**Kick-off: two-head table tennis robot**

Our dealers sell to clubs and coaches, who want drills in which one ball can be a fast topspin and the next a slow backspin. We will build a floor-standing ball launcher with two throwing heads, 2,000 a year. Dealers repair it themselves, with ordinary screwdrivers and hex keys.

**Play**
- Balls are 40 mm and 2.7 g. The table is 2,740 x 1,525 mm and 760 mm high.
- Ball speed 5 to 30 m/s, with topspin, backspin and sidespin either way.
- 25 to 80 balls a minute, and at least 100 balls in one filling.
- It reaches the full width of the table over the last metre of the far half. Direction can change with every ball. Elevation, from 5 degrees down to 35 up, and the axis of spin need change only between drills.
- Balls leave 900 to 1,300 mm above the floor.

**Place**
- It stands at the table's end. Whatever reaches under the table stays below 600 mm.
- In every pose it fits within 800 x 800 mm and 1,400 mm high.
- It weighs at most 22 kg. One person wheels it between tables and over door sills every day.
- It works in dry sports halls, 10 to 35 °C and sometimes humid, for three hours a day.

**Supply and safety**
- 230 V, 240 W, to IEC 60335-1, including its test of standing on a 10-degree slope.
- One switch on the machine stops everything.
- A broken ball can be removed without tools.

**Cost**
- Factory cost is at most €650, with tooling spread over five years.

We assemble, paint and test in house and do light machining. Our suppliers cover moulding in plastic, rubber and foam, sand and die casting, forging, extrusion, sheet metal, tube work, turning, milling, springs, circuit boards, wood and coatings. Motors and bearings come from catalogues.

---

**What the ball and the table fix**

A 40 mm ball needs a passage of about 44 mm, and that passage runs through everything between store and muzzle. The plates at the column's two ends narrow it to 42 mm. At 80 balls a minute each ball has 0.75 s. With the heads 108 mm either side of the centre and about 120 mm behind the table's end, the near head reaches a sideline a metre before the far end at atan((762 − 108) / 1,860) = 19.4 degrees. I allow 22 degrees each way.

Handling sets the structural loads. On locked castors no steady sideways push at the heads can exceed about 171 N x 0.217 m / 1.05 m = 35 N before the machine tips. I size for jolts of 100 N at the heads, and of 3 g on the parts that hang from them. The sums below cover only the 100 N; the 3 g on necks, collars and carriers must still be worked out.

**Balls low, throw high**

A store above the heads would feed by gravity. But a head at full elevation reaches about 1,250 mm. A 143 mm bowl and a 53 mm feeder above it make 1,446 mm, which is over the limit, with the ball load at the top.

So the bowl sits low and in front, its rim 428 mm above the floor, where it can stand under the table. It holds about 8.3 litres, and at a loose 50% packing that is some 120 balls. A four-pocket rotor pushes them in single file through a duct and up the column. Twenty turns a minute give 80 balls, and the worm gear motor can do 30. The worm also holds the queue when it stops. The lift itself is trivial, as the column of balls weighs under 1 N. Friction sets the torque: I estimate up to 1.1 N m with clean balls, against the motor's 1.8 N m.

**One queue, two heads**

Two feeders would need a second motor, rotor and duct, and the cost aim rules them out. Instead a servo swings a short acetal chute 25 degrees each way at the foot of a fork, carrying the top ball to either branch. At 300 degrees/s that takes 0.17 s. The rotor's rim holds the queue still for about 32 degrees of each pocket, 0.27 s at full rate. Spring leaves keep the branches from rolling back.

**Speed from sponge wheels**

Each head has two 98 mm wheels. Their mean speed sets the ball's speed and their difference sets its spin. At 9,000 rpm the rim runs at π x 0.098 x 150 = 46 m/s, which leaves room for slip at 30 m/s. A wheel needs about 2 s to reach full speed, so one head could not go from fast to slow within 0.75 s. Two heads each keep their own setting.

Belts would keep the motors off the head, but would add pulleys and bearings. Stock 24 V brushed motors drive the wheels directly, without encoders, which serves the cost aim. The tyres are 11 mm sponge on a 76 mm rim. The gap is 37 mm, so each tread gives 1.5 mm. Sponge grows at speed, so the barrel is relieved to leave 4 mm round each tread. A guard of 59 mm radius would hold its screw bosses 2.8 mm from the tread, so it has 60.3 mm and leaves 4 mm there too.

**Aiming the whole head**

A deflector at the muzzle would be light, but it would rub off speed and spin. I turn the head instead, with the balls passing through a hollow spindle. A 44 mm bore and a 3 mm wall call for bearings of 50 mm bore. Thin-section ones of 65 and 62 mm outside diameter sit 54 mm apart. A 100 N jolt at the tilt axis loads the upper one with 100 x (220 − 66.5) / 54 = 284 N, far below its 6.1 kN.

A stepper drives a toothed sector at 3 to 1. The head's inertia is about 1.2 kg x (0.16 m)² = 0.031 kg m². Reaching 150 degrees/s in 0.1 s takes 0.8 N m, and the stepper's holding torque gives 0.55 x 3 = 1.65 N m. Backlash of 0.25 mm at 43.5 mm radius is 0.33 degrees, or 16 mm at the far end of the table.

Elevation and spin axis change only between drills, so motors there would be wasted money. An M8 knob bears on the tail of a tilting collar, from 10 degrees down to 40 up. The barrel turns 90 degrees each way in that collar, held by a clamp.

**Two heads that can collide**

Rolled flat, a head reaches 67.5 + 60.3 = 127.8 mm to each side. Two need 256 mm, and the pan axes are 216 mm apart. Wider spacing would widen the shield and the whole machine. Sensors on tilt and roll would cost more than a rule, so the controller keeps the heads at least 18 degrees apart and the idle one stands aside, up to 40 degrees outward.

**A heavy foot and a light mast**

The base plate is sand-cast iron with a 4.5 mm deck. A folded steel plate would be cheaper, but would put less mass near the floor. The 10-degree slope places the rear castors. With the bowl empty and both heads up and aside, I estimate the centre of mass 110 mm ahead of the column and 440 mm up. The slope moves its plumb line back by 440 x tan(10) = 78 mm, to 32 mm. Stems 9 mm ahead of the column, with their wheels turned 19 mm forward, would leave 4 mm. Stems 28 mm behind it leave 41 mm. They stand 198 mm to each side, as at 188 mm the line to the front castors would pass 5 mm nearer to the centre of mass. The column is one aluminium extrusion: an outer tube of 60 mm, and an inner one that is the ball passage. A 100 N jolt at the heads, 783 mm above its foot, gives 78 N m on about 6,900 mm³ in the two tubes alone, or 11 MPa, where 6063-T6 yields at about 170.

**Making 2,000 a year**

That number pays for moulds, so shells, ducts and guards are moulded in ABS or polycarbonate, drafted, with walls of 2 to 3 mm. Necks, collars and wheel carriers are glass-filled nylon. The bearing housing is glass-filled PBT, which keeps its size in damp halls. At the closest seats, the moulding carries stock and is bored. Brackets are laser-cut and folded, since press tools would not earn their cost. The spindle, barrel and arbors are turned.

**Mains below, 24 V above**

The fused inlet, switch and 24 V, 10 A supply stay in the base, with earth wires to the rear panel, the supply, and the plate with its chassis. One 8 mm cable takes 24 V and signals up to the board in the shield. Wheel leads are gripped at the motor cover and at the lid of the pan box. The free loop between takes up pan, tilt and roll.

**Building and opening it**

The supply goes on the plate first, then the chassis with its finished feeder, the column on its stand, the rear panel, side shells and castors, and the bowl. The shield's frame follows, with pan units, fork and board. The heads are built on the bench and clamped between neck halves. The shield shells and the tray behind them go on last. A worn wheel comes off after three guard screws and one wheel screw. Behind the selector a magnetic door opens by hand through a hatch.

**Check against the brief**

- Ball speed: to be tested. The rim does 46 m/s, but the sponge's grip decides. Without encoders, 5 m/s (about 975 rpm) is the least certain end.
- Spin: met in all directions, by wheel difference and 90 degrees of roll each way.
- Rate: 25 a minute met, as the rotor can pause at each pocket's index magnet. 80 a minute met for small changes of aim. Missed for the widest: a 62-degree swing takes about 0.51 s, so the rate falls to about 60. To fit it into 0.75 s, the controller starts it as soon as the last ball has left. Whether that is enough needs a timing test; if not, the pan drive must become faster.
- Filling: met, about 120 loosely packed.
- Width of table: met by the nearer head, 22 degrees against 19.4. Missed by the farther one, which reaches that sideline only over the last 0.7 m. It needs atan((762 + 108) / 1,860) = 25.1 degrees, so the inward swing must grow, and the other head's place aside and the timing with it.
- Elevation: met, 10 down to 40 up.
- Muzzle height: met, 1,013 to 1,168 mm.
- Under the table: met, 428 mm at the bowl's rim and about 441 mm over heaped balls.
- Envelope: met, about 693 x 690 x 1,250 mm at the worst poses.
- Mass: budget 17.4 kg. The pieces may add up to nearer 18.8 kg. Both are below 22, to be weighed.
- Wheeling: it runs on four castors, the rear two braked. Door sills are to be tested, as the wheels are only 50 mm. One caught on a sill can tip the machine, the sooner the higher it is pushed. So the wheels must grow and a low grip must be added; wheel size and grip height are to be worked out.
- Climate and three hours a day: to be tested, above all the life of the brushed motors. They run about 1,100 hours a year, against which their maker's brush life must be set.
- Power: with all drives at their rating, 7.9 A x 24 V = 190 W, it is met only if the supply is at least 190 / 240 = 79% efficient, which is to be measured. With all at their limits it is 9.3 A x 24 V = 223 W, and the supply's own losses may then take the mains draw past 240 W: to be tested. At 85% efficiency, which is a guess, 240 x 0.85 / 24 = 8.5 A are left, so the controller caps the total there, or lower if the supply measures worse.
- IEC 60335-1: to be tested, with the finger probe at the wheels too. Its 80 mm will reach them, 47 mm inside the muzzle and past guards that cover only half of each wheel. Guards and barrel must grow until it can't. Whether the larger heads still clear each other at 18 degrees, and slow balls the longer bore, is to be checked. On the slope the weak way is backward, with 41 mm left by my estimate of the centre of mass. Larger castor wheels will raise it, and then the sum must be done again.
- One switch: met by the rocker on the base, which cuts all drives; the wheels coast to rest, and how long they take must be measured. It is low down, and there is no separate emergency stop.
- Broken balls: met at the selector. Missed in the feeder's outlet, duct, column, fork branches, pan units, necks and the barrels behind the wheels, which need tools. Will the buyer accept tools there?
- Tools for repair: met for wheels, their motors and boards. Missed for the feed motor, castors, standoffs and hexagon nuts, as at the earth studs, sockets, gland, door and roll clamp, which need a spanner. May the dealers use one there?
- Cost: not costed. Parts, labour and the tooling's share over 10,000 machines must be added up against €650. The single feeder, stock motors without encoders, hand-set tilt and roll, and folded brackets serve it.

Two more weak spots are mine. Dirty balls could bring the feed to its motor's limit, so its torque must be measured with them. The guard's screw bosses stand 4 mm from the tread at rest, but I don't know how far the sponge grows, so the tyres need a spin test. The new guards must leave 4 mm there too.

The model that follows doesn't yet have the guards and barrel that keep the finger out, the wider pan swing, the larger castor wheels or the grip. These hold up its release, and so do the costing, the open sums and tests, above all those of the controller's timing and of the supply, and the buyer's two answers.

design.py (build123d, millimetres) builds the pieces and their assembly, and ends with product, the parts list, where each made piece names the folder of its shop programs. Part 1 of 4:

FILE: design.py
"""Two-head table tennis robot. x is the way of the throw, y runs across, and the column stands on the origin."""

import math
from bisect import bisect
from functools import cache
from itertools import accumulate

from build123d import *


BALL = 40  # ITTF ball
BORE = 44
WALL = 3  # large shells
THIN = 2.5  # small mouldings
DRAFT = 1
RIB_DRAFT = 0.6
SEAM = 0.3  # gap between covers
SHEET, STAND_T = 2, 4  # steel, each bent over a radius of its own thickness
FRAME_T, FRAME_BEND = 5, 6.5  # aluminium
CLEAR = {2.9: 3.3, 3: 3.4, 4: 4.5, 4.2: 4.6, 5: 5.5}  # clearance hole for each screw
PILOT = {2.9: 2.3, 4.2: 3.3}  # core hole for each tapping screw
CLINCH = {3: (4.2, 6.3, 1.5), 4: (5.4, 7.9, 2), 5: (6.4, 8.7, 2)}  # clinch nuts: shank, body, height
PUSH, PRESS, BORED_PRESS = 0.05, 0.2, 0.09  # interference: of a piece that something else keeps on, on the flats of a moulded seat, in a bored one
SLIP = 0.03  # play of a machined seat that is pushed on by hand
GLUE = 0.1  # play of a glued seat
MAGNET_D, MAGNET_H = 6, 3

# Base plate and castors; z = 0 is the plate's top from here to the bowl
CASTOR_D, CASTOR_W, CASTOR_H, CASTOR_TRAIL, CASTOR_WHEEL, CASTOR_HUB = 50, 48, 61, 19, 16.2, 38
PLATE_TOP, PLATE_DECK, PLATE_RIM, PLATE_RIM_W = 82, 4.5, 12, 5
PLATE_BOSS = PLATE_TOP - CASTOR_H
PLATE_EDGE = [(482, 0), (471, 50), (436, 92), (380, 114), (320, 114), (272, 102), (240, 86), (205, 79), (160, 78), (118, 82), (73, 96), (33, 123), (10, 168), (-1, 206), (-27, 224), (-54, 210), (-66, 168), (-71, 100), (-72, 48), (-73, 0)]
FRONT_CASTORS = [(358, -89), (358, 89)]
REAR_CASTORS = [(-28, -198), (-28, 198)]  # behind the column, so that it stands on a slope of 10 degrees
CASTOR_SWIVEL = 222  # the wheels trail this way
PEDAL_AT, PEDAL_L, PEDAL_T, PEDAL_W, PEDAL_SWING = (12, 3), 30, 6, 8, 20  # the brake of a rear castor, from its axle

# Base housing
BASE_REAR, BASE_HALF, BASE_TOP, BASE_ROUND, BASE_BLEND = -48, 69, 188, 20, 22
SPINE_HALF = 42  # the side shells begin here
BULGE = [(-4, 212, 474, 106, 2.3), (60, 213, 473, 105, 2.3), (118, 214, 470, 104, 2.3), (140, 215, 465, 103, 2.3), (160, 218, 453, 100, 2.2), (175, 223, 436, 95, 2.2), (185, 229, 419, 89, 2.1), (195, 238, 398, 79, 2)]  # z, rear, front, half width, fullness
PANEL_X, PANEL_Z, PANEL_H, PANEL_ROUND, PANEL_RISE = -4, 84, 104, 42, 3
LABEL_X, LABEL_Z, LABEL_L, LABEL_H, LABEL_DEPTH = 96, 96, 148, 36, 0.6
GROOVES, GROOVE_FROM, GROOVE_TO, GROOVE_H, GROOVE_DEPTH = (69, 95), 190, 434, 9, 2.5
ROCKER_X, ROCKER_Z, ROCKER_CUT, ROCKER_TABS = 14, 146, (29.5, 12), (-9, 0, 9)
LIP_FROM, LIP_TO, LIP_H = 50, 130, 4  # under the cap
SHELL_SCREWS = [(0, 63), (170, 63), (320, 98.5), (420, 85)]
SHELL_BOSS_D, SHELL_BOSS_H = 9, 15
FEED_X = 318
COLLAR_R, COLLAR_LOW, COLLAR_TOP = 88, 176, 203
FUNNEL_R = 64.5
TURRET_R, TURRET_TOP, LAMP_SEAT = 48.5, 252, 250
HUMP = [(9, 46.5, 61, 3.5), (40, 47, 59, 3.2), (70, 47, 47, 3), (105, 47, 29, 3), (150, 47, 15, 3.4), (200, 47, 11, 4), (260, 47, 10, 4)]  # x, half width, height, fullness
HUMP_VENT_X, HUMP_VENT_PITCH, HUMP_VENTS, HUMP_VENT_ROWS, HUMP_VENT = 66, 9, 14, (-22, 0, 22), (3, 17)
LAMPS, LAMP_R, LAMP_D, LAMP_RING_H, LAMP_RING_R = 12, 34.5, 5, 6.5, 41
LAMP_BOARD_R, BOARD_T, LAMP_FEED = (31, 44.5), 1.6, (-38.5, 18)
CAP_SCREW_R, CAP_SCREW_ANGLES, RING_PEG = 39, (0, 120, 240), 3
BOWL = [(0, 236, 400, 82, 2), (4, 234, 402, 84, 2), (11, 220, 414, 95, 2), (25, 200, 428, 108, 2.1), (60, 162, 446, 125, 2.4), (95, 131, 456, 134, 2.8), (125, 112, 460, 138, 3), (141, 107, 462, 140, 3)]  # as BULGE, over the collar
BALL_LAYERS, BALL_CREST = 5, 85  # the top layer reaches this far from a point one ball behind the feeder's axis
BOWL_LIP = [(133, 16), (138, 15.5), (141.5, 13), (143, 9)]  # z, how far it stands out

# Chassis and feeder
DECK = 72
CHASSIS_FROM, CHASSIS_TO, CHASSIS_HALF, CHASSIS_FOOT = -20, 400, 52, 22
CHASSIS_FEET = [(CHASSIS_FROM, 45), (247, 345)]  # the supply lies between them
CHASSIS_SCREWS = [(x, y) for x in (-10, 35, 260, 330) for y in (-38, 38)]
CHASSIS_VENTS, VENT = [(x, 30) for x in (120, 135, 150, 165, 180, 195)], (24, 6)
SUPPLY_AT, SUPPLY_SIZE, SUPPLY_HOLES, SUPPLY_FLOOR, SUPPLY_STEP = (146, 20), (196, 58, 32), 188, 1.2, 22
TERMINALS_AT, TERMINAL_PITCH = (83, 9, 17), 7.6  # mains at the rear end, 24 V at the front
DECK_WINDOWS, DECK_WINDOW, EARTH_WINDOW = [(60, 28), (234, 28)], 26, 13  # a straight driver reaches the supply's screws and terminals, and the earth nut
STAND_FROM, STAND_TO, STAND_TOP, STAND_LOW, STAND_SHOULDER = -38, 46, 181, 49, 10
STAND_SCREWS, STAND_WINDOW = [(-8, 58), (32, 58)], (40, 26)
REAR_FOOT, REAR_SCREWS, REAR_VENTS = 24, [(-33, -25), (-33, 25)], [(y, 140) for y in (-24, -12, 0, 12, 24)]
INLET_AT, INLET_CUT, INLET_PINS = (20, 42), (27.5, 32), [(-7, 3), (7, 3), (0, 7)]  # IEC 60320 C14
SOCKETS, SOCKET_PINS, SOCKET_D, PLUG_L, TRUNK_D = [(-20, 22), (-20, 54)], [(9, 3), (4, 0)], 20, 45, 8  # GX20: to the shield, and to the control box
EARTH_AT, CHASSIS_EARTH = (20, 90), (3, 34.5)  # on the rear panel; through the plate and the chassis's foot
WASHER_T, TAG_T, TAG_L, TAG_BARREL, TAG_FAN, NUT_H = 0.5, 0.8, 17, 4.2, 50, 3.2  # M4
TRUNK_HANG = [(-114, -34, 12), (-112, -72, 1), (-104, -96, 10), (-101, -84, 44), (-97, -70, 110), (-93, -65, 200), (-90, -63, 280), (-87, -54, 355), (-84, -36, 420), (-84, -30, 480), (-94, -42, 520)]
ORBIT = 44  # radius on which the balls go round
SKEW = math.degrees(math.asin(ORBIT / FEED_X))  # the outlet's tangent points at the column
DUCT_RUN = math.sqrt(FEED_X**2 - ORBIT**2)
CUP_R, CUP_UNDER, CUP_FLOOR = ORBIT + BORE / 2, 6, 9  # over the deck
BALL_LINE, CUP_TOP = CUP_FLOOR + BORE / 2, CUP_FLOOR + BORE
OUTLET, HOOD_EDGE, HOOD_EYE = 106, -17.5, 28  # the eye leaves a finger room beside the stirrers
STRIPPER_END, STRIPPER_FROM, RAIL_FROM, RAIL_GAP = (-61, -25), (0, -21.8), (-23, -20.3), 1.5  # faces of the rails under and over the rotor
POST_R, POST_ANGLES, POST_D, STANDOFF = 72.5, (32, 180, 328), 9, 60
POCKETS, POCKET_RAKE, ROTOR_R, ROTOR_LOW, ROTOR_TOP, ROTOR_HUB = 4, 30, 63, 24, 39, 16
POCKET_FLANK, POCKET_LEAD = 12, 10  # the pockets run ahead of the magnets, so that the rim holds the queue at each pulse
FEED_PIN, FEED_PIN_Z = 3, 5  # across the shaft, in a slot of the hub
INDEX_R, STIRRER_D, STIRRER_BEND = 14, 3, 12
STIRRER_SEAT, STIRRER_RISE, STIRRER_CRANK, STIRRER_ARM = 22, 88, 38, 62  # they sweep the bowl's throat, to a ball's height over its floor
FEED_SHAFT, FEED_FLAT, FEED_SHAFT_L, FEED_MOTOR_HOLES = 8, 3, 15, [(x, y) for x in (-13, 35) for y in (-15, 15)]
HALL_REACH, HALL_T = 15, 3
FEED_HALL = (0, INDEX_R + HALL_REACH)
ELBOW_R, DUCT_GAP = 70, 2.5
DUCT_LUG_R, DUCT_LUG_D, DUCT_LUG_H, DUCT_LUG_X, DUCT_LUG_ANGLE = 27.6, 6.4, 7, (75, 197), 60
DUCT_FEET, DUCT_FOOT_Y, DUCT_FOOT_W = (100, 175), 30, 14
CHECK_T, LEAF_T, LEAF_W, LEAF_BEND = 0.2, 0.15, 8, 1.5  # strip of the check springs and of the softer ball springs
CHECK_ROOT, CHECK_RAMP, CHECK_ANGLE, CHECK_WINDOW = (-5, 8), 34, 37, (11, 43)  # a ball lifts the leaf with 0.7 N; one that rolls back butts on its end
LEAF_SEAT, LEAF_BOSS = 28.6, 7.5  # from the balls' line
FEED_LEAF = 60  # along the outlet

# Column and shield; z = 0 is the column's top
COLUMN_D, COLUMN_L, COLUMN_WALL, PORT_R, PORT_DEPTH = 60, 310, 1.8, 26, 16
COLUMN_TOP = PLATE_TOP + STAND_TOP + COLUMN_L
SHIELD = [(-40, 41, 41, 2.6, 41, 27), (-28, 41, 41, 2.6, 41, 27), (-21, 43, 43, 2.6, 42, 27), (-16, 51, 50, 2.6, 44, 26), (-11, 63, 59, 2.7, 47, 24), (-3, 79, 70, 2.8, 51, 22), (11, 97, 83, 2.9, 54, 19), (32, 111, 91, 3, 55, 16), (71, 129, 96, 3.1, 55, 14), (118, 142, 94, 3.4, 55, 13), (172, 152, 88, 3.9, 55, 12), (226, 158, 78, 4.6, 55, 12), (290, 159, 63, 5.2, 55, 12)]  # z, half width, front depth, fullness, rear depth, rear corner
SHIELD_BACK, SHIELD_CROWN, SHIELD_EAVES, SHIELD_ROOF_SLOPE, SHIELD_ROUND = 55, 280, 266, 0.02, 7
VEE = [(78, 300, 56), (73, 268, 62), (68, 225, 74), (56, 167, 86), (40, 120, 93), (26, 93, 95), (14, 81, 96), (0, 77, 96)]  # y, z and x of the recess's edge
VEE_DEPTH, VEE_SLOPE = 6, 0.45
BADGE = [(0, 222), (14, 216), (29, 217), (27, 185), (17, 162), (0, 149)]
NOTCH_HALF, NOTCH_LOW, NOTCH_REAR = 29, 256, -38
SHIELD_VENTS, SHIELD_VENT_PITCH, SHIELD_VENT_Z, SHIELD_VENT = 9, 7, 14, (2.5, 19)
SHIELD_SCREWS = [(y * side, z) for y, z in ((105, 108), (32, 188)) for side in (-1, 1)]
HATCH_SIZE, GLAND_AT, GLAND_D = (62, 90), (-52, 40), 16  # in the back
TRAY_Z, TRAY_L, TRAY_HALF, TRAY_SLOPE, TRAY_SIDE, TRAY_FLANGE = 236, 156, 90, 14, 16, 30
TRAY_SCREWS = [(-40, 219), (40, 219)]

# Frame, fork and board
FRAME_X, SHELF, SHELF_REAR, FRAME_FOOT, FRAME_APRON = 40, 253, -33, 40, (55, 44)
FRAME_EDGE = [(FRAME_FOOT, 12), (78, 24), (116, 104), (138, 215), (138, SHELF)]
FRAME_WINDOWS, FRAME_WINDOW_D = [(-84, 84), (84, 84)], 20
FRAME_FRONT, FRAME_CUTOUT = FRAME_X + FRAME_T, (96, 56)  # behind the board
PAN_Y = 108
FORK_LOW, FORK_TOP, FORK_MOUTH, FORK_ANGLE, FORK_POST, CROTCH_R = 8, 244, 73, 45, 8.6, 4.5
FORK_SCREWS = [(y * side, z) for y, z in ((28, 17), (80, 226)) for side in (-1, 1)]
FORK_LEAF = 20  # along each branch's straight
# Between two shots the rotor's rim holds the queue still. Its 18th ball then lies 21 to 32 above the selector's axis,
# and the selector carries it across to either branch; anything from 17 to 38 would do.
SELECT_Z, SELECT_SWING, SELECT_R, SELECT_HUB, SELECT_LOW, SELECT_RAKE, SELECT_PLAY, JOURNAL = 50, 25, 45, 16, 12.5, 35, 0.6, 12
SELECT_MOUTH, SELECT_FLARE = 50, 4  # level with the axis: swung either way, neither heel of the chute stands in the trunk's way
SERVO_HOLES, SERVO_CASE, SERVO_AXIS, SERVO_EARS = [(x, y) for x in (14.65, -34.85) for y in (-5, 5)], (20, 40.4), 10.1, 2.5
SPLINE_D, SPLINE_FROM, SPLINE_TO, SERVO_X = 5.9, 12, 15.4, FRAME_FRONT + SERVO_EARS
DOOR_HALF, DOOR_LOW, DOOR_HINGE, DOOR_PIN, KNUCKLE, DOOR_CATCH, CATCH_X = 21, 32, (-28, 108), 3, (6.4, 4), 24, -28
BOARD_SIZE, BOARD_Z, BOARD_HOLES, BOARD_POST = (140, 88), 112, (130, 78), 12
SUPPLY_PLUG, SIGNAL_PLUG, SERVO_PLUG, TRUNK_END = (-63, 14), (-63, -14), (0, 38), (-75, 0, 20)  # on the board
WHEEL_PLUGS, STEPPER_PLUGS, HOME_PLUGS = [(u, 37) for u in (-48, -28, 28, 48)], [(-36, -38), (36, -38)], [(-14, -38), (14, -38)]

# Pan unit; z = 0 is the shelf's top
PAN_POSE, PAN_SWING = 18, 22  # a head throws so far to each side
# Rolled for sidespin, two parallel heads need more room than lies between them, and no sensor reads roll or tilt.
# So the idle head stands aside: with this angle between them they clear by about 5 at every roll and tilt.
PAN_APART = 18
PAN_OUT = PAN_SWING + PAN_APART
PAN_STOP, PAN_HOME = PAN_OUT + 1, PAN_OUT - 2  # each head homes by turning away from the other
STUB_R, STUB_SCREW_R, STUB_SCREW_ANGLES, STUB_LUG = 26, 28.5, (0, 135, 225), 8.6
BOX_LOW, BOX_TOP, BOX_R, BOX_HALF, BOX_REAR, BOX_ROUND, BOX_WALL = 53, 135, 45.2, 36.3, (-112, -128), 14, 2.2
ROSE_X, ROSE_Z, ROSE_D, ROSE_RISE, ROSE_SLOTS, ROSE_SLOT = -72, 98, 38, 1.5, 6, (11, 2)
LID_LOW, LID_DECK, LID_TOP, LID_R, LID_HALF, LID_REAR, LID_STEP, LID_ROUND = 131, 156, 178, 48, 39, -133, -42, 24
LID_SLOTS, LID_SLOT_X, LID_SLOT_PITCH, LID_SLOT_LOW, LID_WINDOW = 8, -62, 7.5, 139, 56
LID_SCREWS = [(-98, -16), (-98, 16)]
LEAD_R, LEAD_ANGLES, LEAD_D, LEAD_GRIP, RELIEF_HOLE = 39.5, (-28, 28), 3.8, 0.3, (8, 7.3)  # a strain-relief bush holds each wheel lead in the lid
DRIVE_LEAD, DRIVE_SLOT = (-42, 0), (9, 15)  # passes the stepper's plug
FOOT_LOW, FOOT_T, FOOT_HALF, FOOT_REAR = 58.2, 3.5, 30.5, -85
BEARING_D, BEARING_OD, BEARING_B, BEARING_RINGS, BEARING_Z = 50, 65, 7, (55.2, 59.8), 117  # 6810
LOWER_OD, LOWER_B, LOWER_RINGS, LOWER_Z = 62, 6, (54.4, 57.6), 63.5  # 6710, which drops through the upper seat
SPINDLE_D, SPINDLE_FOOT, SPINDLE_NOSE = BEARING_D + 0.01, BEARING_D - SLIP, BEARING_D - 0.2  # k5 in the upper bearing, which slides over the nose
HOUSING_R, MOTOR_PLATE, PLATE_REAR, PLATE_LEAD, PLATE_LEAD_D = 36.1, BEARING_Z + BEARING_B, -105, (-90, 0), 12
PLATE_PILOT, PILOT_BORE, PILOT_FROM = 67, 67.1, -14  # a lip, bored with the seats, centres the motor plate and so sets the gears' distance
PLATE_POSTS = [(x, y) for x in (-29, -76) for y in (-26, 26)]
BOX_SCREWS = [(-56, 0), (-78, 0)]
SPINDLE_LOW, SPINDLE_TOP, SPINDLE_COLLAR, SECTOR_SEAT = 62.5, 171, 54, 134
SPINDLE_GROOVE, DOG_W, DOG_H = (164, 167, 48), 10, 4  # from, to, diameter: keeps the neck on; the sector's dogs turn it
SPACER_D, SPACER_H, STOP_LUG_R, STOP_LUG_T = 6, 4, 40, 3.6
MODULE, SECTOR_TEETH, PINION_TEETH, SECTOR_SPAN, GEAR_LOW, GEAR_W, BACKLASH, SECTOR_HUB, PINION_FLANGE = 1, 87, 29, 24, 136, 8, 0.25, 28, 32
STEPPER_X, STEPPER_HOLES, STEPPER_PILOT, STEPPER_SHAFT, STEPPER_FLAT, STEPPER_SHOULDER = -MODULE * (SECTOR_TEETH + PINION_TEETH) / 2, 31, 22, 5, 2, 9  # NEMA 17
STEPPER_L, HOME_R = 48, 36

# Neck
NECK_LOW, NECK_START, NECK_R, NECK_BEND, NECK_GAP, SOCKET_R = 157, 159, 62, 70, 7, 28
NECK_RIBS, NECK_RIB_FROM, NECK_RIB_PITCH, NECK_RIB_R, NECK_RIB_SHIFT, FULL_RIBS, LOW_RIB_R = 10, 7, 4.9, 29, 3, 7, 26.4
NECK_LUGS, NECK_LUG_D, NECK_LUG_H = [(-30, 163), (30, 163), (42, 186)], 8, 8
NECK_SLIT, NECK_SLIT_TOP, NECK_DRAW, NECK_SPIGOT = 1, 178, 0.2, (5, 1.5)  # above the slit the screws draw the halves together on a spigot; shut, the ears leave the collar 0.4 of play
TILT_X = NECK_R * (1 - math.cos(math.radians(NECK_BEND))) + NECK_GAP * math.sin(math.radians(NECK_BEND))
TILT_Z = NECK_START + NECK_R * math.sin(math.radians(NECK_BEND)) + NECK_GAP * math.cos(math.radians(NECK_BEND))
TILT_POSES, TILT_LEAST, TILT_MOST = (11, 17), -10, 40  # downward for serves and fast drives
EAR_IN, EAR_OUT, EAR_R, TRUNNION = 25, 29, 8.5, 8
HOOD_LOW, HOOD_TOP, HOOD_REAR, HOOD_FRONT, HOOD_ROOF, HOOD_HALF, HOOD_ROUND = 203, 260.5, -4, 74, 38, 35, (10, 24)
HOOD_SCREW_Y, HOOD_SEAT, ROOF_T, HOOD_ARCH = 21.5, 242, 3, (31, 19, 26)
RIDGE_FROM, RIDGE_TO, RIDGE_HALF, RIDGE_TOP = -3, 44, 14.2, 263  # on the roof, over the collar's tail
LEDGE, LEDGE_T, LEG_T = (-0.5, 19, 12.5, 26.5), 6, 3  # rear, front, inner, outer
KNOB_X, KNOB_D, KNOB_H, KNOB_STEM, KNOB_THREAD, KNOB_PITCH, KNOB_BOSS = 5, 38, 11, 35, 8, 1.25, 5

# Head; x runs along the barrel from the tilt axis
TAIL_L, TAIL_HALF, TAIL_WEB, TAIL_CREST, TAIL_ROOT, TAIL_TOP = 50.5, 11, 4, 6, 24, 36.5
TAIL_SLOPE = RIDGE_TOP - ROOF_T - TILT_Z  # from the tilt axis to the face that meets the roof
SOCKET_FROM, BARREL_FROM, COLLAR_END, COLLAR_OUT, COLLAR_FLANGE = 11, 14, 44, 29, 34
CLAMP_X, CLAMP_Z, CLAMP_R, CLAMP_HALF, SLIT = 24, -37, 7, 7, 3
ROLL_SWING, STOP_X, STOP_PIN, STOP_SEAT = 90, 31, 6, 32.5  # on the far side
BARREL_D, BARREL_END, BARREL_STRUT, WINDOW_X, WINDOW_L, WINDOW_ROUND = 50, 190, 10, 145, 62, 10
HUB_FROM, HUB_TO, HUB_R, HUB_BLEND, HUB_SCREW_X = 44.5, 95, 38.5, 20, 90
SLEEVE_FROM, SLEEVE_TUBE, SLEEVE_BORE, SLEEVE_PLAY = HUB_FROM + THIN, BARREL_D + 6.8, BARREL_D + 0.1, 0.2  # it stops on the carrier's rear lip, and crush ribs centre it
WHEEL_X, WHEEL_D, WHEEL_W, NIP = 143, 98, 24, 37
WHEEL_Z = (WHEEL_D + NIP) / 2
TYRE_ROOM = 4  # between tread and barrel, for the sponge to grow at speed
ARM_IN, ARM_OUT, ARM_END_R, ARM_EYE = 20, 24, 30, 36
ARM_EDGE = [(HUB_FROM, 24), (HUB_FROM, 57), (100, 71), (WHEEL_X, WHEEL_Z + 14), (WHEEL_X, WHEEL_Z - 26), (119, 39), (HUB_TO, 33), (HUB_TO, 24)]
BARREL_LEAF, BARREL_SEAT, TONGUE_END = 99.5, 27.8, 103.5  # on the far side
LEAF_ROOT, LEAF_RAMP, LEAF_ANGLE, LEAF_TIP, LEAF_WINDOW = (-4, 5), 22, 36, 4, (7.5, 31)
GUARD_R, GUARD_WALL, GUARD_TOP, GUARD_LEAN, GUARD_SCREW_R, GUARD_SCREW_ANGLES = 60.3, 2, 19, 6, 56.3, (10, 90, 170)  # the screw bosses leave TYRE_ROOM too
MOUNT_T, MOTOR_HOLES, MOTOR_BOSS, MOTOR_L, MOTOR_TAG = 3, 25, 13, 50, 11.8  # 540 motor
MOTOR_SHAFT, MOTOR_SHAFT_L, MOTOR_FLAT = 3.175, 13, 1.3
MOTOR_FACE = -ARM_OUT - MOUNT_T
CAN_R, CAN_L, CAN_SIDES, CAN_WALL, CAN_SCREW_R, CAN_SCREW_ANGLES, CAN_LEAD_ANGLE = 22.3, 66, 12, 2, 26.3, (30, 150, 270), -30
CAN_STEP, CAN_END_R, CAN_END_L = (23.2, 8), 19, 12
RIM_R, WHEEL_SEAT, ARBOR_D, ARBOR_FLAT, ARBOR_BODY, ARBOR_Z = 38, 10, 8, 3.2, 13, (-22, -2, 7, 13)  # a bored seat centres the wheel, the flat beyond it drives
ARBOR_BORE, ARBOR_SCREW_Z, ARBOR_SCREW_L = 3.2, -18, 5  # a set screw on the flat of the motor's shaft
DOME_R, DOME_H, DOME_SEAT = 13, 10, 17

# Heads of standard screws: diameter, height
BUTTON_HEADS, PAN_HEADS, CAP_HEADS = {3: (5.7, 1.65), 4: (7.6, 2.2), 5: (9.5, 2.75), 6: (10.5, 3.3)}, {2.9: (5.5, 2.4), 3: (5.6, 2.4), 4.2: (8, 3.5)}, {3: (5.5, 3), 4: (7, 4)}

X, Y, Z = Vector(1, 0, 0), Vector(0, 1, 0), Vector(0, 0, 1)
LOW, HIGH = (Align.CENTER, Align.CENTER, Align.MIN), (Align.CENTER, Align.CENTER, Align.MAX)
CUT, KEEP = Mode.SUBTRACT, Mode.INTERSECT


def sin(angle):
    return math.sin(math.radians(angle))


def cos(angle):
    return math.cos(math.radians(angle))


def tan(angle):
    return math.tan(math.radians(angle))


def polar(r, angle):
    return r * cos(angle), r * sin(angle)


def side_plane(y):
    """Sketch plane with x and z of the piece, facing -y."""
    return Plane.XZ.offset(-y)


def rod(base, d, length, way=Z):
    return Solid.make_cylinder(d / 2, length, Plane(base, z_dir=way))


def peg(base, d, length, way=Z, draft=RIB_DRAFT):
    """A drafted boss or core pin, d across at its base."""
    return Solid.make_cone(d / 2, d / 2 - length * tan(draft), length, Plane(base, z_dir=way))


def cored(base, d, length, way=Z):
    """A moulded screw hole, d across at half its depth."""
    return peg(base, d + length * tan(RIB_DRAFT), length, way)


def block(x0, x1, y0, y1, z0, z1):
    return Solid.make_box(abs(x1 - x0), abs(y1 - y0), abs(z1 - z0), Plane((min(x0, x1), min(y0, y1), min(z0, z1))))


def rib(base, length, width, height, way=Z, along=X, draft=RIB_DRAFT):
    """A drafted rib, length by width at its base."""
    plane, loss = Plane(base, x_dir=along, z_dir=way), 2 * height * tan(draft)
    if draft < 0:
        return rib(plane.offset(height).origin, length - loss, width - loss, height, -way, along, -draft)
    return Solid.extrude_taper(Face.make_rect(length, width, plane), plane.z_dir * height, draft)


def turned(profile, axis=Axis.Z):
    """A solid of revolution from (radius, place along the axis) corners."""
    corners = [(r, 0, a) if axis.direction.Z else (a, 0, r) for r, a in profile]
    return Solid.revolve(Face(Wire.make_polygon(corners)), 360, axis)


def arch(half, high, fullness, draft=0, steps=20):
    """Half a superellipse from (half, 0) over (0, high); its ends lean in by the draft."""
    lean, turns = abs(high) * tan(draft), [k * 180 / 400 for k in range(401)]
    rise = [abs(sin(t)) ** (2 / fullness) if 0 < t < 180 else 0 for t in turns]
    fine = [Vector((half - lean * r) * math.copysign(abs(cos(t)) ** (2 / fullness), cos(t)), high * r) for t, r in zip(turns, rise)]
    run = [0, *accumulate((b - a).length for a, b in zip(fine, fine[1:]))]
    spots = [(bisect(run, s := run[-1] * k / steps) - 1, s) for k in range(1, steps)]
    points = [fine[0], *(fine[i] + (fine[i + 1] - fine[i]) * ((s - run[i]) / (run[i + 1] - run[i])) for i, s in spots), fine[-1]]
    ways = [Vector(-lean, way * high).normalized() * (run[-1] / steps) for way in (1, -1)]
    return Edge.make_spline(points, ways, parameters=list(range(steps + 1)), scale=False)


def closed_arch(plane, half, high, fullness, draft):
    return plane * Wire([arch(half, high, fullness, draft), Edge.make_line((-half, 0), (half, 0))])


def oval(z, rear, front, half, fullness):
    return Pos((rear + front) / 2, 0, z) * Wire([arch((front - rear) / 2, high, fullness) for high in (half, -half)])


def even(rows, count):
    """Rows at even steps, on curves that pass through the given ones and never overshoot them."""
    steps = [math.hypot(b[0] - a[0], max(abs(v - u) for u, v in zip(a[1:], b[1:]))) for a, b in zip(rows, rows[1:])]
    rates = [[(v - u) / h for u, v in zip(a, b)] for a, b, h in zip(rows, rows[1:], steps)]
    slopes = [rates[0], *([2 * p * q / (p + q) if p * q > 0 else 0 for p, q in zip(a, b)] for a, b in zip(rates, rates[1:])), rates[-1]]
    out = []
    for i in range(count):
        s, k = i * sum(steps) / (count - 1), 0
        while k < len(steps) - 1 and s > steps[k]:
            s, k = s - steps[k], k + 1
        t, h = s / steps[k], steps[k]
        out.append([(1 + 2 * t) * (1 - t) ** 2 * a + t * (1 - t) ** 2 * h * p + t * t * (3 - 2 * t) * b + t * t * (t - 1) * h * q for a, b, p, q in zip(rows[k], rows[k + 1], slopes[k], slopes[k + 1])])
    return out


def inside(rows, wall, signs):
    """The rows of the room behind a wall; signs says which way each size moves."""
    near = [(rows[max(k - 1, 0)], rows[min(k + 1, len(rows) - 1)]) for k in range(len(rows))]
    return [[v + sign * wall * math.hypot(1, (b[i] - a[i]) / (b[0] - a[0])) for i, (v, sign) in enumerate(zip(row, signs))] for row, (a, b) in zip(rows, near)]


def recessed(body, outline, step):
    """The body with its skin moved by step inside the outline."""
    return body.cut(outline.cut(body.moved(Location(step))))


def strip(plane, corners, thickness, radius):
    """The section of a bent sheet whose middle runs through the corners."""
    with BuildSketch(plane) as section:
        with BuildLine() as middle:
            FilletPolyline(*corners, radius=radius + thickness / 2)
        line = middle.wire()
        sides = [line.offset_2d(thickness / 2, side=side, closed=False) for side in (Side.LEFT, Side.RIGHT)]
        ends = [sorted([side @ 0, side @ 1], key=lambda p: (p - line @ 0).length) for side in sides]
        add(Face(Wire([*sides[0].edges(), *sides[1].edges(), *(Edge.make_line(a, b) for a, b in zip(*ends))])))
    return section.sketch


def drafted(plan, height, draft=RIB_DRAFT):
    """A sketch's face drawn up along its normal (down, if height is negative), narrowing as it goes."""
    face = plan.face()
    face = face if height > 0 else -face
    return Solid.extrude_taper(face, face.normal_at() * abs(height), draft, flip_inner=False)


def keyhole(base, d, flat, length):
    """A round bore or shaft along z with a flat at that distance toward +x."""
    x, y, z = base
    return rod(base, d, length).cut(block(x + flat, x + d, y - d, y + d, z - 1, z + length + 1))


def facing(at, way, along=None):
    return Plane(at, x_dir=along, z_dir=way).location


# ---------------------------------------------------------------- base


def plate_outline(inset, z):
    points = [Vector(p) for p in PLATE_EDGE]
    run = [0, *accumulate((b - a).length for a, b in zip(points, points[1:]))]
    ways = [Y, *(b - a for a, b in zip(points, points[2:])), -Y]
    points = [p + Z.cross(way.normalized()) * inset for p, way in zip(points, ways)]
    return Wire([Edge.make_spline([Vector(p.X, side * p.Y, z) for p in points], [Y * side, -Y * side], parameters=run, scale=False) for side in (1, -1)])


def supply_screws():
    return [(SUPPLY_AT[0] + end * SUPPLY_HOLES / 2, SUPPLY_AT[1]) for end in (-1, 1)]


def shell_screws():
    return [(x, side * y) for side in (-1, 1) for x, y in SHELL_SCREWS]


def plate_holes():
    """Place and screw of each hole through the deck."""
    return [(at, d) for places, d in ((CHASSIS_SCREWS, 5), (REAR_SCREWS + [CHASSIS_EARTH], 4), (shell_screws(), 4.2)) for at in places]


@cache
def plate_casting():
    with BuildPart() as casting:
        add(Solid.make_loft([plate_outline(inset, z) for inset, z in ((0, -PLATE_DECK), (0.4, -2.7), (1.5, -1.1), (3.6, 0))]))
        add(Solid.make_loft([plate_outline(0.3, -PLATE_RIM), plate_outline(0, -PLATE_DECK)]))
        add(Solid.make_loft([plate_outline(PLATE_RIM_W, -PLATE_RIM - 1), plate_outline(PLATE_RIM_W + 0.6, -PLATE_DECK)]), mode=CUT)
        for x, y in FRONT_CASTORS + REAR_CASTORS:
            add(peg((x, y, -3), 25, PLATE_BOSS - 3, -Z, 8))
        add(rib((REAR_CASTORS[0][0] + 6, 0, -3), 6, 2 * REAR_CASTORS[1][1], PLATE_RIM - 3.5, -Z, draft=5))  # ribs
        add(rib((FRONT_CASTORS[0][0] - 6, 0, -3), 6, 2 * FRONT_CASTORS[1][1], PLATE_RIM - 3.5, -Z, draft=5))
        add(rib(((FRONT_CASTORS[0][0] + REAR_CASTORS[0][0]) / 2, 0, -3), FRONT_CASTORS[0][0] - REAR_CASTORS[0][0] - 12, 6, PLATE_RIM - 4, -Z, draft=5))
    return casting.part


def make_base_plate():
    with BuildPart() as plate:
        add(plate_casting())
        add([rod((x, y, 1), CLEAR[d], PLATE_DECK + 2, -Z) for (x, y), d in plate_holes()], mode=CUT)
        add([rod((x, y, -PLATE_BOSS), 8, PLATE_BOSS + 1) for x, y in FRONT_CASTORS + REAR_CASTORS], mode=CUT)  # M8 castor stems
        add([rod((x, y, 1), 4, PLATE_DECK + 2, -Z) for x, y in supply_screws()], mode=CUT)  # M4
    return plate.part


@cache
def bulge(wall):
    return Solid.make_loft([oval(*row) for row in inside(even(BULGE, 24), wall, (0, 1, -1, -1, 0))])


@cache
def flank(wall):
    """The flat rear part of the near shell, with its raised panel."""
    with BuildPart() as body:
        with BuildSketch(side_plane(-SPINE_HALF + 2)):
            with Locations((BASE_REAR + wall, BASE_TOP - wall)):
                Rectangle(FEED_X - BASE_REAR - wall, BASE_TOP + 30, align=(Align.MIN, Align.MAX))
        extrude(amount=BASE_HALF - SPINE_HALF + 2 - wall, taper=DRAFT)
        rim = body.faces().sort_by(Axis.Y)[0].edges()
        fillet([rim.sort_by(Axis.Z)[-1], rim.sort_by(Axis.X)[0]], BASE_ROUND - wall)
        with BuildSketch(side_plane(-BASE_HALF + wall)):
            with Locations((PANEL_X + wall / 2, PANEL_Z)):
                RectangleRounded(FEED_X - PANEL_X - 10, PANEL_H - wall, PANEL_ROUND - wall / 2, align=(Align.MIN, Align.CENTER))
        extrude(amount=PANEL_RISE, taper=45)
    return body.part


def blend_section(row, flat, radius):
    """The hollow between a flat side at that distance and the bulge; its ends sink a little into both."""
    z, rear, front, half, n = row
    side = arch((front - rear) / 2, -half, n).moved(Pos((rear + front) / 2, 0, z))
    low, high = 0.5, 1
    for _ in range(20):
        t = (low + high) / 2
        foot, out = side @ t, Z.cross(side % t)
        centre = foot + out * radius
        low, high = (t, high) if -centre.Y > flat + radius else (low, t)
    ends = [centre + way * (radius + 0.3) for way in (Y, (Y - out).normalized(), -out)]
    back = [ends[2], Vector(foot.X + 2, 2 - flat, z), ends[0]]
    return Wire([Edge.make_three_point_arc(*ends), *Wire.make_polygon(back, close=False).edges()])


def blends(wall):
    """The flank and its panel flow into the bulge; the blend fades out over the flank's rounded top."""
    rows, shoulder = inside(even(BULGE, 48), wall, (0, 1, -1, -1, 0)), BASE_TOP - BASE_ROUND
    sections = []
    for row in rows[::2]:
        over = max(row[0] - shoulder, 0)
        if over < BASE_ROUND - wall - 1:
            flat = BASE_HALF - BASE_ROUND + math.sqrt((BASE_ROUND - wall) ** 2 - over**2)
            sections.append(blend_section(row, flat, BASE_BLEND + wall - 0.8 * over))
    reach = (PANEL_H - wall) / 2 - PANEL_RISE - 0.3
    panel = Solid.make_loft([blend_section(row, BASE_HALF + PANEL_RISE - wall, BASE_BLEND + wall) for row in rows[::2] if abs(row[0] - PANEL_Z) < reach + 12])
    return [Solid.make_loft(sections), panel.intersect(rib((FEED_X, -BASE_HALF - PANEL_RISE, PANEL_Z), FEED_X, 2 * reach, 30, -Y).fuse(rib((FEED_X, -BASE_HALF - PANEL_RISE, PANEL_Z), FEED_X, 2 * reach, 10, Y, draft=-RIB_DRAFT))).solids()[0]]


@cache
def shell_body(wall):
    """The near side of the base inside a wall of that thickness."""
    with BuildPart() as grooves:
        with BuildSketch(side_plane(-115)):
            with Locations(*[((GROOVE_FROM + GROOVE_TO) / 2, z) for z in GROOVES]):
                Rectangle(GROOVE_TO - GROOVE_FROM + 2 * wall, GROOVE_H + 2 + 2 * wall)
        extrude(amount=-55, taper=2)
    with BuildPart() as body:
        add([flank(wall), bulge(wall)])
        for blend in blends(wall):
            add(blend)
        add(block(-100, 500, -150, -SPINE_HALF + 1, -3, 200), mode=KEEP)
    return recessed(body.part, grooves.part, Y * GROOVE_DEPTH)


def collar_room():
    return peg((FEED_X, 0, COLLAR_LOW - 12), 2 * (COLLAR_R + SEAM), 60, draft=0.1)


@cache
def side_shell():
    with BuildPart() as shell:
        add(shell_body(0))
        add(shell_body(WALL), mode=CUT)
        add(block(-100, 500, -150, -SPINE_HALF, 0, 200), mode=KEEP)
        add(collar_room(), mode=CUT)
        add(rib(((LIP_FROM + LIP_TO) / 2, -SPINE_HALF, BASE_TOP + LIP_H / 2 - 1), LIP_TO - LIP_FROM, LIP_H + 2, 2, -Y))
        for x, y in SHELL_SCREWS:
            with BuildPart(mode=Mode.PRIVATE) as boss:
                add(rod((x, -y, 0), SHELL_BOSS_D, SHELL_BOSS_H + 1))
                add(rib((x, -y, SHELL_BOSS_H / 2), SHELL_BOSS_D - 0.2, SHELL_BOSS_H + 4, 12, -Y, draft=-DRAFT))
                add(rib((x, -y + 6, 0), 30, 2 * SHELL_BOSS_H, 20, -Y, draft=-DRAFT), mode=KEEP)
                add(block(-100, 500, -150, 0, 0, 50), mode=KEEP)
                add(shell_body(WALL / 2), mode=KEEP)
            add(boss.part)
        add([cored((x, -y, 0), PILOT[4.2], SHELL_BOSS_H - 2) for x, y in SHELL_SCREWS], mode=CUT)
        add(block(LABEL_X - LABEL_L / 2, LABEL_X + LABEL_L / 2, -80, -BASE_HALF - PANEL_RISE + LABEL_DEPTH, LABEL_Z - LABEL_H / 2, LABEL_Z + LABEL_H / 2), mode=CUT)
    return shell.part


def make_right_shell():
    with BuildPart() as shell:
        add(side_shell())
        with BuildSketch(side_plane(-BASE_HALF)):
            with Locations((ROCKER_X, ROCKER_Z)):
                Rectangle(*ROCKER_CUT)
        extrude(amount=WALL + 2, both=True, mode=CUT)
    return shell.part


def make_left_shell():
    with BuildPart() as shell:
        add(side_shell().mirror(Plane.XZ))
    return shell.part


def posts(turn=0):
    """The three posts that carry the collar, about the feeder's axis."""
    return [polar(POST_R, angle + turn) for angle in POST_ANGLES]


def collar_body(wall):
    return peg((FEED_X, 0, COLLAR_LOW - 3 * wall), 2 * (COLLAR_R - wall), COLLAR_TOP - COLLAR_LOW + 2 * wall, draft=DRAFT)


def funnel(grow):
    low = DECK + CUP_TOP + WALL
    return peg((FEED_X, 0, low), 2 * (FUNNEL_R + grow), COLLAR_TOP - low - grow / 2, draft=-0.8)


def spine_band():
    return block(FEED_X, 500, 0.1 - SPINE_HALF, SPINE_HALF - 0.1, 0, COLLAR_TOP)


def make_spine():
    seat = DECK + CUP_TOP + WALL + STANDOFF
    with BuildPart() as spine:
        add(bulge(0))
        add(bulge(WALL), mode=CUT)
        add(spine_band(), mode=KEEP)
        add(collar_body(0))
        add(collar_body(WALL), mode=CUT)
        add(funnel(THIN))
        add([peg((FEED_X + x, y, COLLAR_TOP - 1), POST_D + 1, COLLAR_TOP - 1 - seat, -Z) for x, y in posts()])
        add(funnel(0), mode=CUT)
        add([peg((FEED_X + x, y, seat), CLEAR[4] + 0.3, COLLAR_TOP - seat) for x, y in posts()], mode=CUT)
    return spine.part


@cache
def cap_body(wall):
    rows = inside(even(HUMP, 14), wall, (0, -1, -1, 0))
    with BuildPart() as body:
        add(Solid.make_loft([closed_arch(Plane.YZ.offset(x).shift_origin((x, 0, BASE_TOP - 1)), half, high + 1, n, 2) for x, half, high, n in rows]))
        add(peg((0, 0, BASE_TOP - 1), 2 * (TURRET_R - wall), (LAMP_SEAT - wall if wall else TURRET_TOP) - BASE_TOP + 1, draft=DRAFT))
    return body.part


def cap_screws(turn=0):
    return [polar(CAP_SCREW_R, angle + turn) for angle in CAP_SCREW_ANGLES]


def hump_vents():
    with BuildPart() as vents:
        with BuildSketch(Plane.XY.offset(BASE_TOP + 4)):
            with Locations(*[(HUMP_VENT_X + k * HUMP_VENT_PITCH, y) for k in range(HUMP_VENTS) for y in HUMP_VENT_ROWS]):
                Rectangle(*HUMP_VENT)
        extrude(amount=60)
    return vents.part


def make_column_cap():
    seat = STAND_TOP + STANDOFF
    with BuildPart() as cap:
        add(cap_body(0))
        add(cap_body(THIN), mode=CUT)
        add([peg((x, y, LAMP_SEAT - 1), POST_D + 1, LAMP_SEAT - 1 - seat, -Z) for x, y in cap_screws()])
        add(block(-60, 300, -60, 60, BASE_TOP, 300), mode=KEEP)
        add(collar_room(), mode=CUT)
        add(hump_vents(), mode=CUT)
        add(rod((0, 0, LAMP_SEAT), 2 * LAMP_BOARD_R[1] + 1, 5), mode=CUT)  # seat of the lamp board
        add(rod((0, 0, LAMP_SEAT - 5), COLUMN_D + 2 * SEAM, 6), mode=CUT)
        add([rod((*polar(LAMP_R, (k + 0.5) * 360 / LAMPS), LAMP_SEAT - 4), 5, 5) for k in range(LAMPS)], mode=CUT)  # room for the lamps' legs
        add(rod((*LAMP_FEED, LAMP_SEAT), 4.6, THIN, -Z), mode=CUT)
        add([rod((x, y, seat), CLEAR[4], 20) for x, y in cap_screws()], mode=CUT)
        add([Pos(x, y) * hexagon(RING_PEG - PRESS, LAMP_SEAT, -WALL) for x, y in cap_screws(60)], mode=CUT)  # the ring's round pegs crush on the flats
    return cap.part


def make_lamp_ring():
    foot, bore = TURRET_R - (TURRET_TOP - BASE_TOP) * tan(DRAFT), COLUMN_D / 2 + SEAM
    spigot, under = LAMP_BOARD_R[1] + 0.5, LAMP_RING_H - 2
    with BuildPart() as ring:
        add(turned([(bore, LAMP_RING_H), (LAMP_RING_R, LAMP_RING_H), (foot, 1), (foot, 0), (spigot - 0.5, 0), (spigot - 0.5, 1), (LAMP_RING_R - 0.7, under), (bore, under)]))
        with PolarLocations(LAMP_R, LAMPS, start_angle=180 / LAMPS):
            Cylinder(LAMP_D / 2 + 0.15, 3 * LAMP_RING_H, mode=CUT)
        for x, y in cap_screws(60):
            add([peg((x, y, under + 0.5), RING_PEG + 0.8, under + 1.5, -Z), rod((x, y, -1), RING_PEG, TURRET_TOP - LAMP_SEAT + THIN - 1, -Z)])
    return ring.part


def lamp_feed_holes():
    """Plus and minus."""
    return [tuple(Vector(LAMP_FEED).rotate(Axis.Z, turn))[:2] for turn in (-2.2, 2.2)]


def make_lamp_board():
    with BuildPart() as board:
        with BuildSketch():
            Circle(LAMP_BOARD_R[1])
            Circle(LAMP_BOARD_R[0], mode=CUT)
            with Locations(*cap_screws(), *cap_screws(60)):
                Circle(4.3 / 2, mode=CUT)
            for k in range(LAMPS):
                with Locations(Rot(0, 0, (k + 0.5) * 360 / LAMPS) * Pos(LAMP_R, 0)):
                    with GridLocations(0, 2.54, 1, 2):
                        Circle(0.45, mode=CUT)
            with Locations(*lamp_feed_holes()):
                Circle(0.5, mode=CUT)
        extrude(amount=BOARD_T)
    return board.part


@cache
def bowl_body(wall):
    rows = inside(even(BOWL, 22), wall, (0, 1, -1, -1, 0))
    if wall:  # the mouth opens into the lip
        z, rear, front, half, n = rows[-1]
        rows.append([z + 3, rear - 1.2, front + 1.2, half + 1.2, n])
    return Solid.make_loft([oval(*row) for row in rows])


def bowl_lip(wall):
    _, rear, front, half, n = BOWL[-1]
    rows = [(z - wall * (k / 3 + (k == 0)), out - wall * (1 - k / 6)) for k, (z, out) in enumerate(BOWL_LIP)]
    return Solid.make_loft([oval(z, rear - out, front + out, half + out, n) for z, out in rows])


def make_bowl():
    with BuildPart() as bowl:
        add(bowl_lip(0))
        add(bowl_lip(WALL), mode=CUT)
        add(bowl_body(0))
        add(bowl_body(WALL).cut(block(0, 500, -200, 200, -1, WALL)), mode=CUT)
        add(rod((FEED_X, 0, 0), 2 * FUNNEL_R + 2, WALL + 1), mode=CUT)
        add([rod((FEED_X + x, y, 0), CLEAR[4], WALL + 1) for x, y in posts()], mode=CUT)
    return bowl.part


def in_bowl(x, y, z):
    """Whether a ball there clears the wall."""
    for level, rear, front, half, n in inside(even(BOWL, 22), WALL, (0, 1, -1, -1, 0)):
        reach = math.sqrt(max((BALL / 2 + 1) ** 2 - (level - z) ** 2, 0))
        if level > WALL and reach and (abs(2 * x - rear - front) / (front - rear - 2 * reach)) ** n + (abs(y) / (half - reach)) ** n > 1:
            return False
    return True


def stirrer_path():
    """Corners of the wire, outward and upward from the mouth of its seat."""
    return [(0, -STIRRER_SEAT), (0, STIRRER_RISE), (STIRRER_ARM * sin(STIRRER_CRANK), STIRRER_RISE + STIRRER_ARM * cos(STIRRER_CRANK))]


def stirred(x, y, z):
    """Whether the stirrers strike a ball there."""
    wire = Wire.make_polygon(stirrer_path(), close=False)
    return wire.distance_to((math.hypot(x, y) - INDEX_R, COLLAR_TOP + z - DECK - ROTOR_TOP)) < (BALL + STIRRER_D) / 2


def make_balls():
    pitch = BALL - 0.1
    low = WALL + math.sqrt((BALL / 2) ** 2 - (FUNNEL_R + 1 - pitch * math.hypot(0.5, 1.5)) ** 2)
    centres = []
    for layer in range(BALL_LAYERS):
        steps, z = [pitch * (k + (layer + 1) % 2 / 2) for k in range(-5, 5)], low + layer * pitch * sin(45)
        centres += [(FEED_X + x, y, z) for x in steps for y in steps if in_bowl(FEED_X + x, y, z) and not stirred(x, y, z) and (layer < BALL_LAYERS - 1 or math.hypot(x + pitch, y) < BALL_CREST)]
    with BuildPart() as heap:
        with Locations(*centres):
            Sphere(BALL / 2, rotation=(0, 0, 22))
    return heap.part


# ---------------------------------------------------------------- chassis and feeder


def feeder(places):
    return [(FEED_X + x, y) for x, y in places]


def duct_screws():
    return [(x * cos(SKEW) + DUCT_FOOT_Y * sin(SKEW), DUCT_FOOT_Y * cos(SKEW) - x * sin(SKEW)) for x in DUCT_FEET]


def column_ports():
    return [polar(PORT_R, 45 + 90 * k) for k in range(4)]

def make_chassis():
    leg, under = CHASSIS_HALF - SHEET / 2, DECK - SHEET / 2
    with BuildPart() as chassis:
        extrude(strip(Plane.YZ.offset(CHASSIS_FROM), [(-leg, 2 * SHEET), (-leg, under), (leg, under), (leg, 2 * SHEET)], SHEET, SHEET), CHASSIS_TO - CHASSIS_FROM, dir=X)
        for start, end in CHASSIS_FEET:
            for side in (-1, 1):
                foot = [(side * (CHASSIS_HALF - CHASSIS_FOOT), SHEET / 2), (side * leg, SHEET / 2), (side * leg, 10)]
                extrude(strip(Plane.YZ.offset(start), foot, SHEET, SHEET), end - start, dir=X)
        with BuildSketch(Plane.XY.offset(DECK)):
            with Locations((FEED_X, 0)):
                Circle(7)  # the gearbox's bush
            with Locations(*feeder(FEED_MOTOR_HOLES + posts())):
                Circle(CLEAR[4] / 2)
            with Locations(*feeder([FEED_HALL])):
                Circle(CLINCH[3][0] / 2)
            with Locations(*duct_screws()):
                Circle(CLINCH[4][0] / 2)
            with Locations(*CHASSIS_VENTS):
                SlotOverall(*VENT, rotation=90)
            with Locations(*DECK_WINDOWS):
                RectangleRounded(DECK_WINDOW, DECK_WINDOW, 3)
            with Locations(CHASSIS_EARTH):
                Circle(EARTH_WINDOW / 2)
        extrude(amount=-SHEET, mode=CUT)
        add([rod((x, y, 0), CLINCH[5][0], SHEET) for x, y in CHASSIS_SCREWS] + [rod((*CHASSIS_EARTH, 0), CLEAR[4], SHEET)], mode=CUT)
        add([rod((x, -CHASSIS_HALF, z), CLINCH[5][0], 2 * CHASSIS_HALF, Y) for x, z in STAND_SCREWS], mode=CUT)
    return chassis.part


def make_column_stand():
    leg, under = CHASSIS_HALF + STAND_T / 2, STAND_TOP - STAND_T / 2
    with BuildPart() as stand:
        side = [(leg - STAND_SHOULDER, under), (leg, under - STAND_SHOULDER), (leg, STAND_LOW)]  # two bends a side, so that the legs clear the punch
        extrude(strip(Plane.YZ.offset(STAND_FROM), [(-y, z) for y, z in side[::-1]] + side, STAND_T, STAND_T), STAND_TO - STAND_FROM, dir=X)
        with BuildSketch(Plane.XY.offset(STAND_TOP)):
            Circle(BORE / 2 - 1)
            with Locations(*column_ports(), *cap_screws()):
                Circle(CLEAR[4] / 2)
        extrude(amount=-STAND_T, mode=CUT)
        with BuildSketch(Plane.XZ):
            with Locations(*STAND_SCREWS):
                Circle(CLEAR[5] / 2)
            with Locations((ROCKER_X, ROCKER_Z)):
                RectangleRounded(*STAND_WINDOW, 5)
        extrude(amount=leg + STAND_T, both=True, mode=CUT)
    return stand.part


def make_rear_panel():
    web, end = BASE_REAR + SHEET / 2, BASE_REAR + REAR_FOOT
    with BuildPart() as panel:
        extrude(strip(side_plane(0), [(end, SHEET / 2), (web, SHEET / 2), (web, BASE_TOP - SHEET / 2), (end, BASE_TOP - SHEET / 2)], SHEET, SHEET), SPINE_HALF - SEAM, both=True)
        add(rod((0, 0, BASE_TOP), 2 * CAP_SCREW_R, SHEET, -Z), mode=CUT)
        add([rod((x, y, 0), CLINCH[4][0], SHEET) for x, y in REAR_SCREWS], mode=CUT)
        with BuildSketch(Plane.YZ.offset(BASE_REAR)):
            with Locations(INLET_AT):
                RectangleRounded(*INLET_CUT, 1)
            with Locations(*SOCKETS):
                Circle(SOCKET_D / 2 + 0.1)
            with Locations(EARTH_AT):
                Circle(CLEAR[4] / 2)
            with Locations(*REAR_VENTS):
                SlotOverall(2 * VENT[0], VENT[1] - 2, rotation=90)
        extrude(amount=SHEET, mode=CUT)
    return panel.part


def cup_plan(grow, z, end=OUTLET):
    """The round track with its tangential outlet."""
    with BuildSketch(Plane.XY.offset(z)) as plan:
        Circle(CUP_R + grow)
        with Locations((0, -ORBIT)):
            Rectangle(end, BORE + 2 * grow, align=(Align.MAX, Align.CENTER))
        if grow < THIN:  # the nose between track and outlet
            fillet(plan.vertices().filter_by(lambda v: -end + 1 < v.X < -ORBIT and v.Y < 0), THIN + 0.5 - grow)
    return plan.sketch


def rail(start, z, height, way):
    """Two rails, one under the ball's middle and one over it, steer it out of its pocket and clear of the outlet's nose."""
    line = Vector(start) - Vector(STRIPPER_END)
    middle = Vector(*STRIPPER_END, z) + line / 2 + Z.cross(line.normalized()) * THIN / 2
    return rib(middle, line.length, THIN, height, way, line)


def cup_room(grow):
    return drafted(cup_plan(grow + 0.5, CUP_TOP + 1, OUTLET + 5), -BORE - 1 - grow)


def make_feed_cup():
    ring, height = ORBIT - BORE / 2, ROTOR_LOW - RAIL_GAP - CUP_FLOOR
    with BuildPart() as cup:
        add(drafted(cup_plan(THIN + 0.5, CUP_TOP), CUP_UNDER - CUP_TOP))
        add([peg((x, y, CUP_TOP), POST_D + 0.5, CUP_TOP, -Z) for x, y in posts(SKEW)])
        add(cup_room(0), mode=CUT)
        add([peg((0, 0, CUP_FLOOR), 2 * ring, height), rail(STRIPPER_FROM, CUP_FLOOR, height, Z)])
        add(peg((0, 0, CUP_FLOOR), 2 * (ring - THIN), height, draft=-RIB_DRAFT), mode=CUT)
        add(rod((0, 0, 0), ROTOR_HUB + 2, CUP_FLOOR), mode=CUT)
        add([peg((x, y, CUP_TOP), CLEAR[4] + 1, CUP_TOP, -Z, 0.5) for x, y in posts(SKEW)], mode=CUT)
    return cup.part


def leaf_boss(seat, height):
    return seat * peg((0, 0, 0), LEAF_BOSS, height, -Z, -DRAFT)


def leaf_room(seat):
    """The window that a check spring reaches through, and the core hole of its screw."""
    return [seat * block(*CHECK_WINDOW, -LEAF_W / 2 - 1, LEAF_W / 2 + 1, -10, 1), seat * rod((0, 0, 1), PILOT[2.9], 11, -Z)]


def feed_leaf():
    return facing((-FEED_LEAF, -ORBIT, BALL_LINE + LEAF_SEAT), Z, -X)


def make_feed_cover():
    with BuildPart() as cover:
        with BuildSketch(Plane.XY.offset(CUP_TOP)):
            add(cup_plan(THIN + 0.5, 0))
            Circle(CUP_R + 8)
            with Locations(*posts(SKEW)):
                Circle(POST_D / 2 + 1)
                Circle(CLEAR[4] / 2, mode=CUT)
            with BuildSketch(mode=CUT):
                Circle(FUNNEL_R)
                with Locations((0, HOOD_EDGE)):  # no ball drops in over the outlet
                    Rectangle(3 * FUNNEL_R, FUNNEL_R, align=(Align.CENTER, Align.MAX), mode=CUT)
                Circle(HOOD_EYE)
        extrude(amount=WALL)
        add(rail(RAIL_FROM, CUP_TOP, CUP_TOP - ROTOR_TOP - RAIL_GAP, -Z))  # it also keeps the rotor on its shaft
        add(leaf_boss(feed_leaf(), LEAF_SEAT - BORE / 2 - 1))
        add(leaf_room(feed_leaf()), mode=CUT)
    return cover.part


def rotor_plan(inset, z):
    """Each pocket's trailing flank rounds off into the rim, and so pushes its ball along the outlet, not into the rails."""
    angles = [k * 360 / POCKETS - POCKET_LEAD for k in range(POCKETS)]
    with BuildSketch(Plane.XY.offset(z)) as plan:
        Circle(ROTOR_R - inset)
        for angle in angles:
            with Locations(Rot(0, 0, angle) * Pos(ORBIT, 0) * Rot(0, 0, POCKET_RAKE) * Pos(ORBIT / 2, 0)):
                SlotCenterToCenter(ORBIT, BORE + 2 * inset, mode=CUT)
        fillet([plan.vertices().sort_by_distance(polar(ROTOR_R, angle + POCKET_RAKE))[0] for angle in angles], POCKET_FLANK - inset)
        if not inset:
            fillet([plan.vertices().sort_by_distance(polar(ROTOR_R, angle))[0] for angle in angles], 1.5)
    return plan.sketch


def rotor_bosses():
    return [polar(INDEX_R, (k + 0.5) * 360 / POCKETS) for k in range(POCKETS)]


@cache
def rotor_moulding():
    low, shaft_end = CUP_FLOOR + 1, FEED_SHAFT_L - SHEET
    with BuildPart() as rotor:
        add(drafted(rotor_plan(0, ROTOR_LOW), ROTOR_TOP - ROTOR_LOW))
        add(drafted(rotor_plan(THIN, ROTOR_LOW), ROTOR_TOP - ROTOR_LOW - WALL), mode=CUT)
        add(peg((0, 0, ROTOR_TOP - 1), ROTOR_HUB + 0.8, ROTOR_TOP - 2, -Z))
        add([peg((x, y, ROTOR_TOP - 1), 9, ROTOR_TOP - 1 - low, -Z) for x, y in rotor_bosses()])
        add([rib((0, 0, ROTOR_TOP - 1), 2 * INDEX_R, THIN, ROTOR_TOP - 1 - low, -Z, Vector(x, y)) for x, y in rotor_bosses()[:2]])
        add(keyhole((0, 0, 0), FEED_SHAFT - PUSH, FEED_FLAT, shaft_end), mode=CUT)
        add(rib((0, 0, 0), FEED_PIN + 0.2, 2 * ROTOR_HUB, FEED_PIN_Z + FEED_PIN / 2 + SEAM, draft=DRAFT), mode=CUT)
        add(peg((0, 0, ROTOR_TOP), ROTOR_HUB - 2 * THIN, ROTOR_TOP - shaft_end - WALL, -Z), mode=CUT)
        add([rod((x, y, low), MAGNET_D + GLUE, MAGNET_H) for x, y in rotor_bosses()], mode=CUT)
        add([peg((x, y, ROTOR_TOP), STIRRER_D - 0.2, STIRRER_SEAT, -Z) for x, y in rotor_bosses()], mode=CUT)
    return rotor.part


def make_feed_rotor():
    with BuildPart() as rotor:
        add(rotor_moulding())
        add([rod((x, y, ROTOR_TOP), STIRRER_D + GLUE, STIRRER_SEAT, -Z) for x, y in rotor_bosses()[::2]], mode=CUT)
    return rotor.part


def make_stirrer():
    with BuildPart() as wire:
        with BuildLine(side_plane(0)):
            FilletPolyline(*stirrer_path(), radius=STIRRER_BEND)
        with BuildSketch(Plane.XY.offset(-STIRRER_SEAT)):
            Circle(STIRRER_D / 2)
        sweep()
    return wire.part


def leaf(thickness, foot, ramp, angle, tip=0):
    """A strip that slopes from its screw into the balls' way; a tip turns up again."""
    root = (foot[1], thickness / 2)
    corners = [(foot[0], root[1]), root, (root[0] + ramp * cos(angle), root[1] - ramp * sin(angle))]
    if tip:
        corners.append((corners[-1][0] + tip * cos(angle), corners[-1][1] + tip * sin(angle)))
    with BuildPart() as spring:
        extrude(strip(side_plane(0), corners, thickness, LEAF_BEND), LEAF_W / 2, both=True)
        Hole(3.2 / 2, 1)
    return spring.part


def make_check_spring():
    return leaf(CHECK_T, CHECK_ROOT, CHECK_RAMP, CHECK_ANGLE)


def make_ball_spring():
    """Stands free in the barrel, 3 into the way of a ball, which waits on the unbroken bore, 9 short of the tyres at rest, until the queue pushes."""
    return leaf(LEAF_T, LEAF_ROOT, LEAF_RAMP, LEAF_ANGLE, LEAF_TIP)
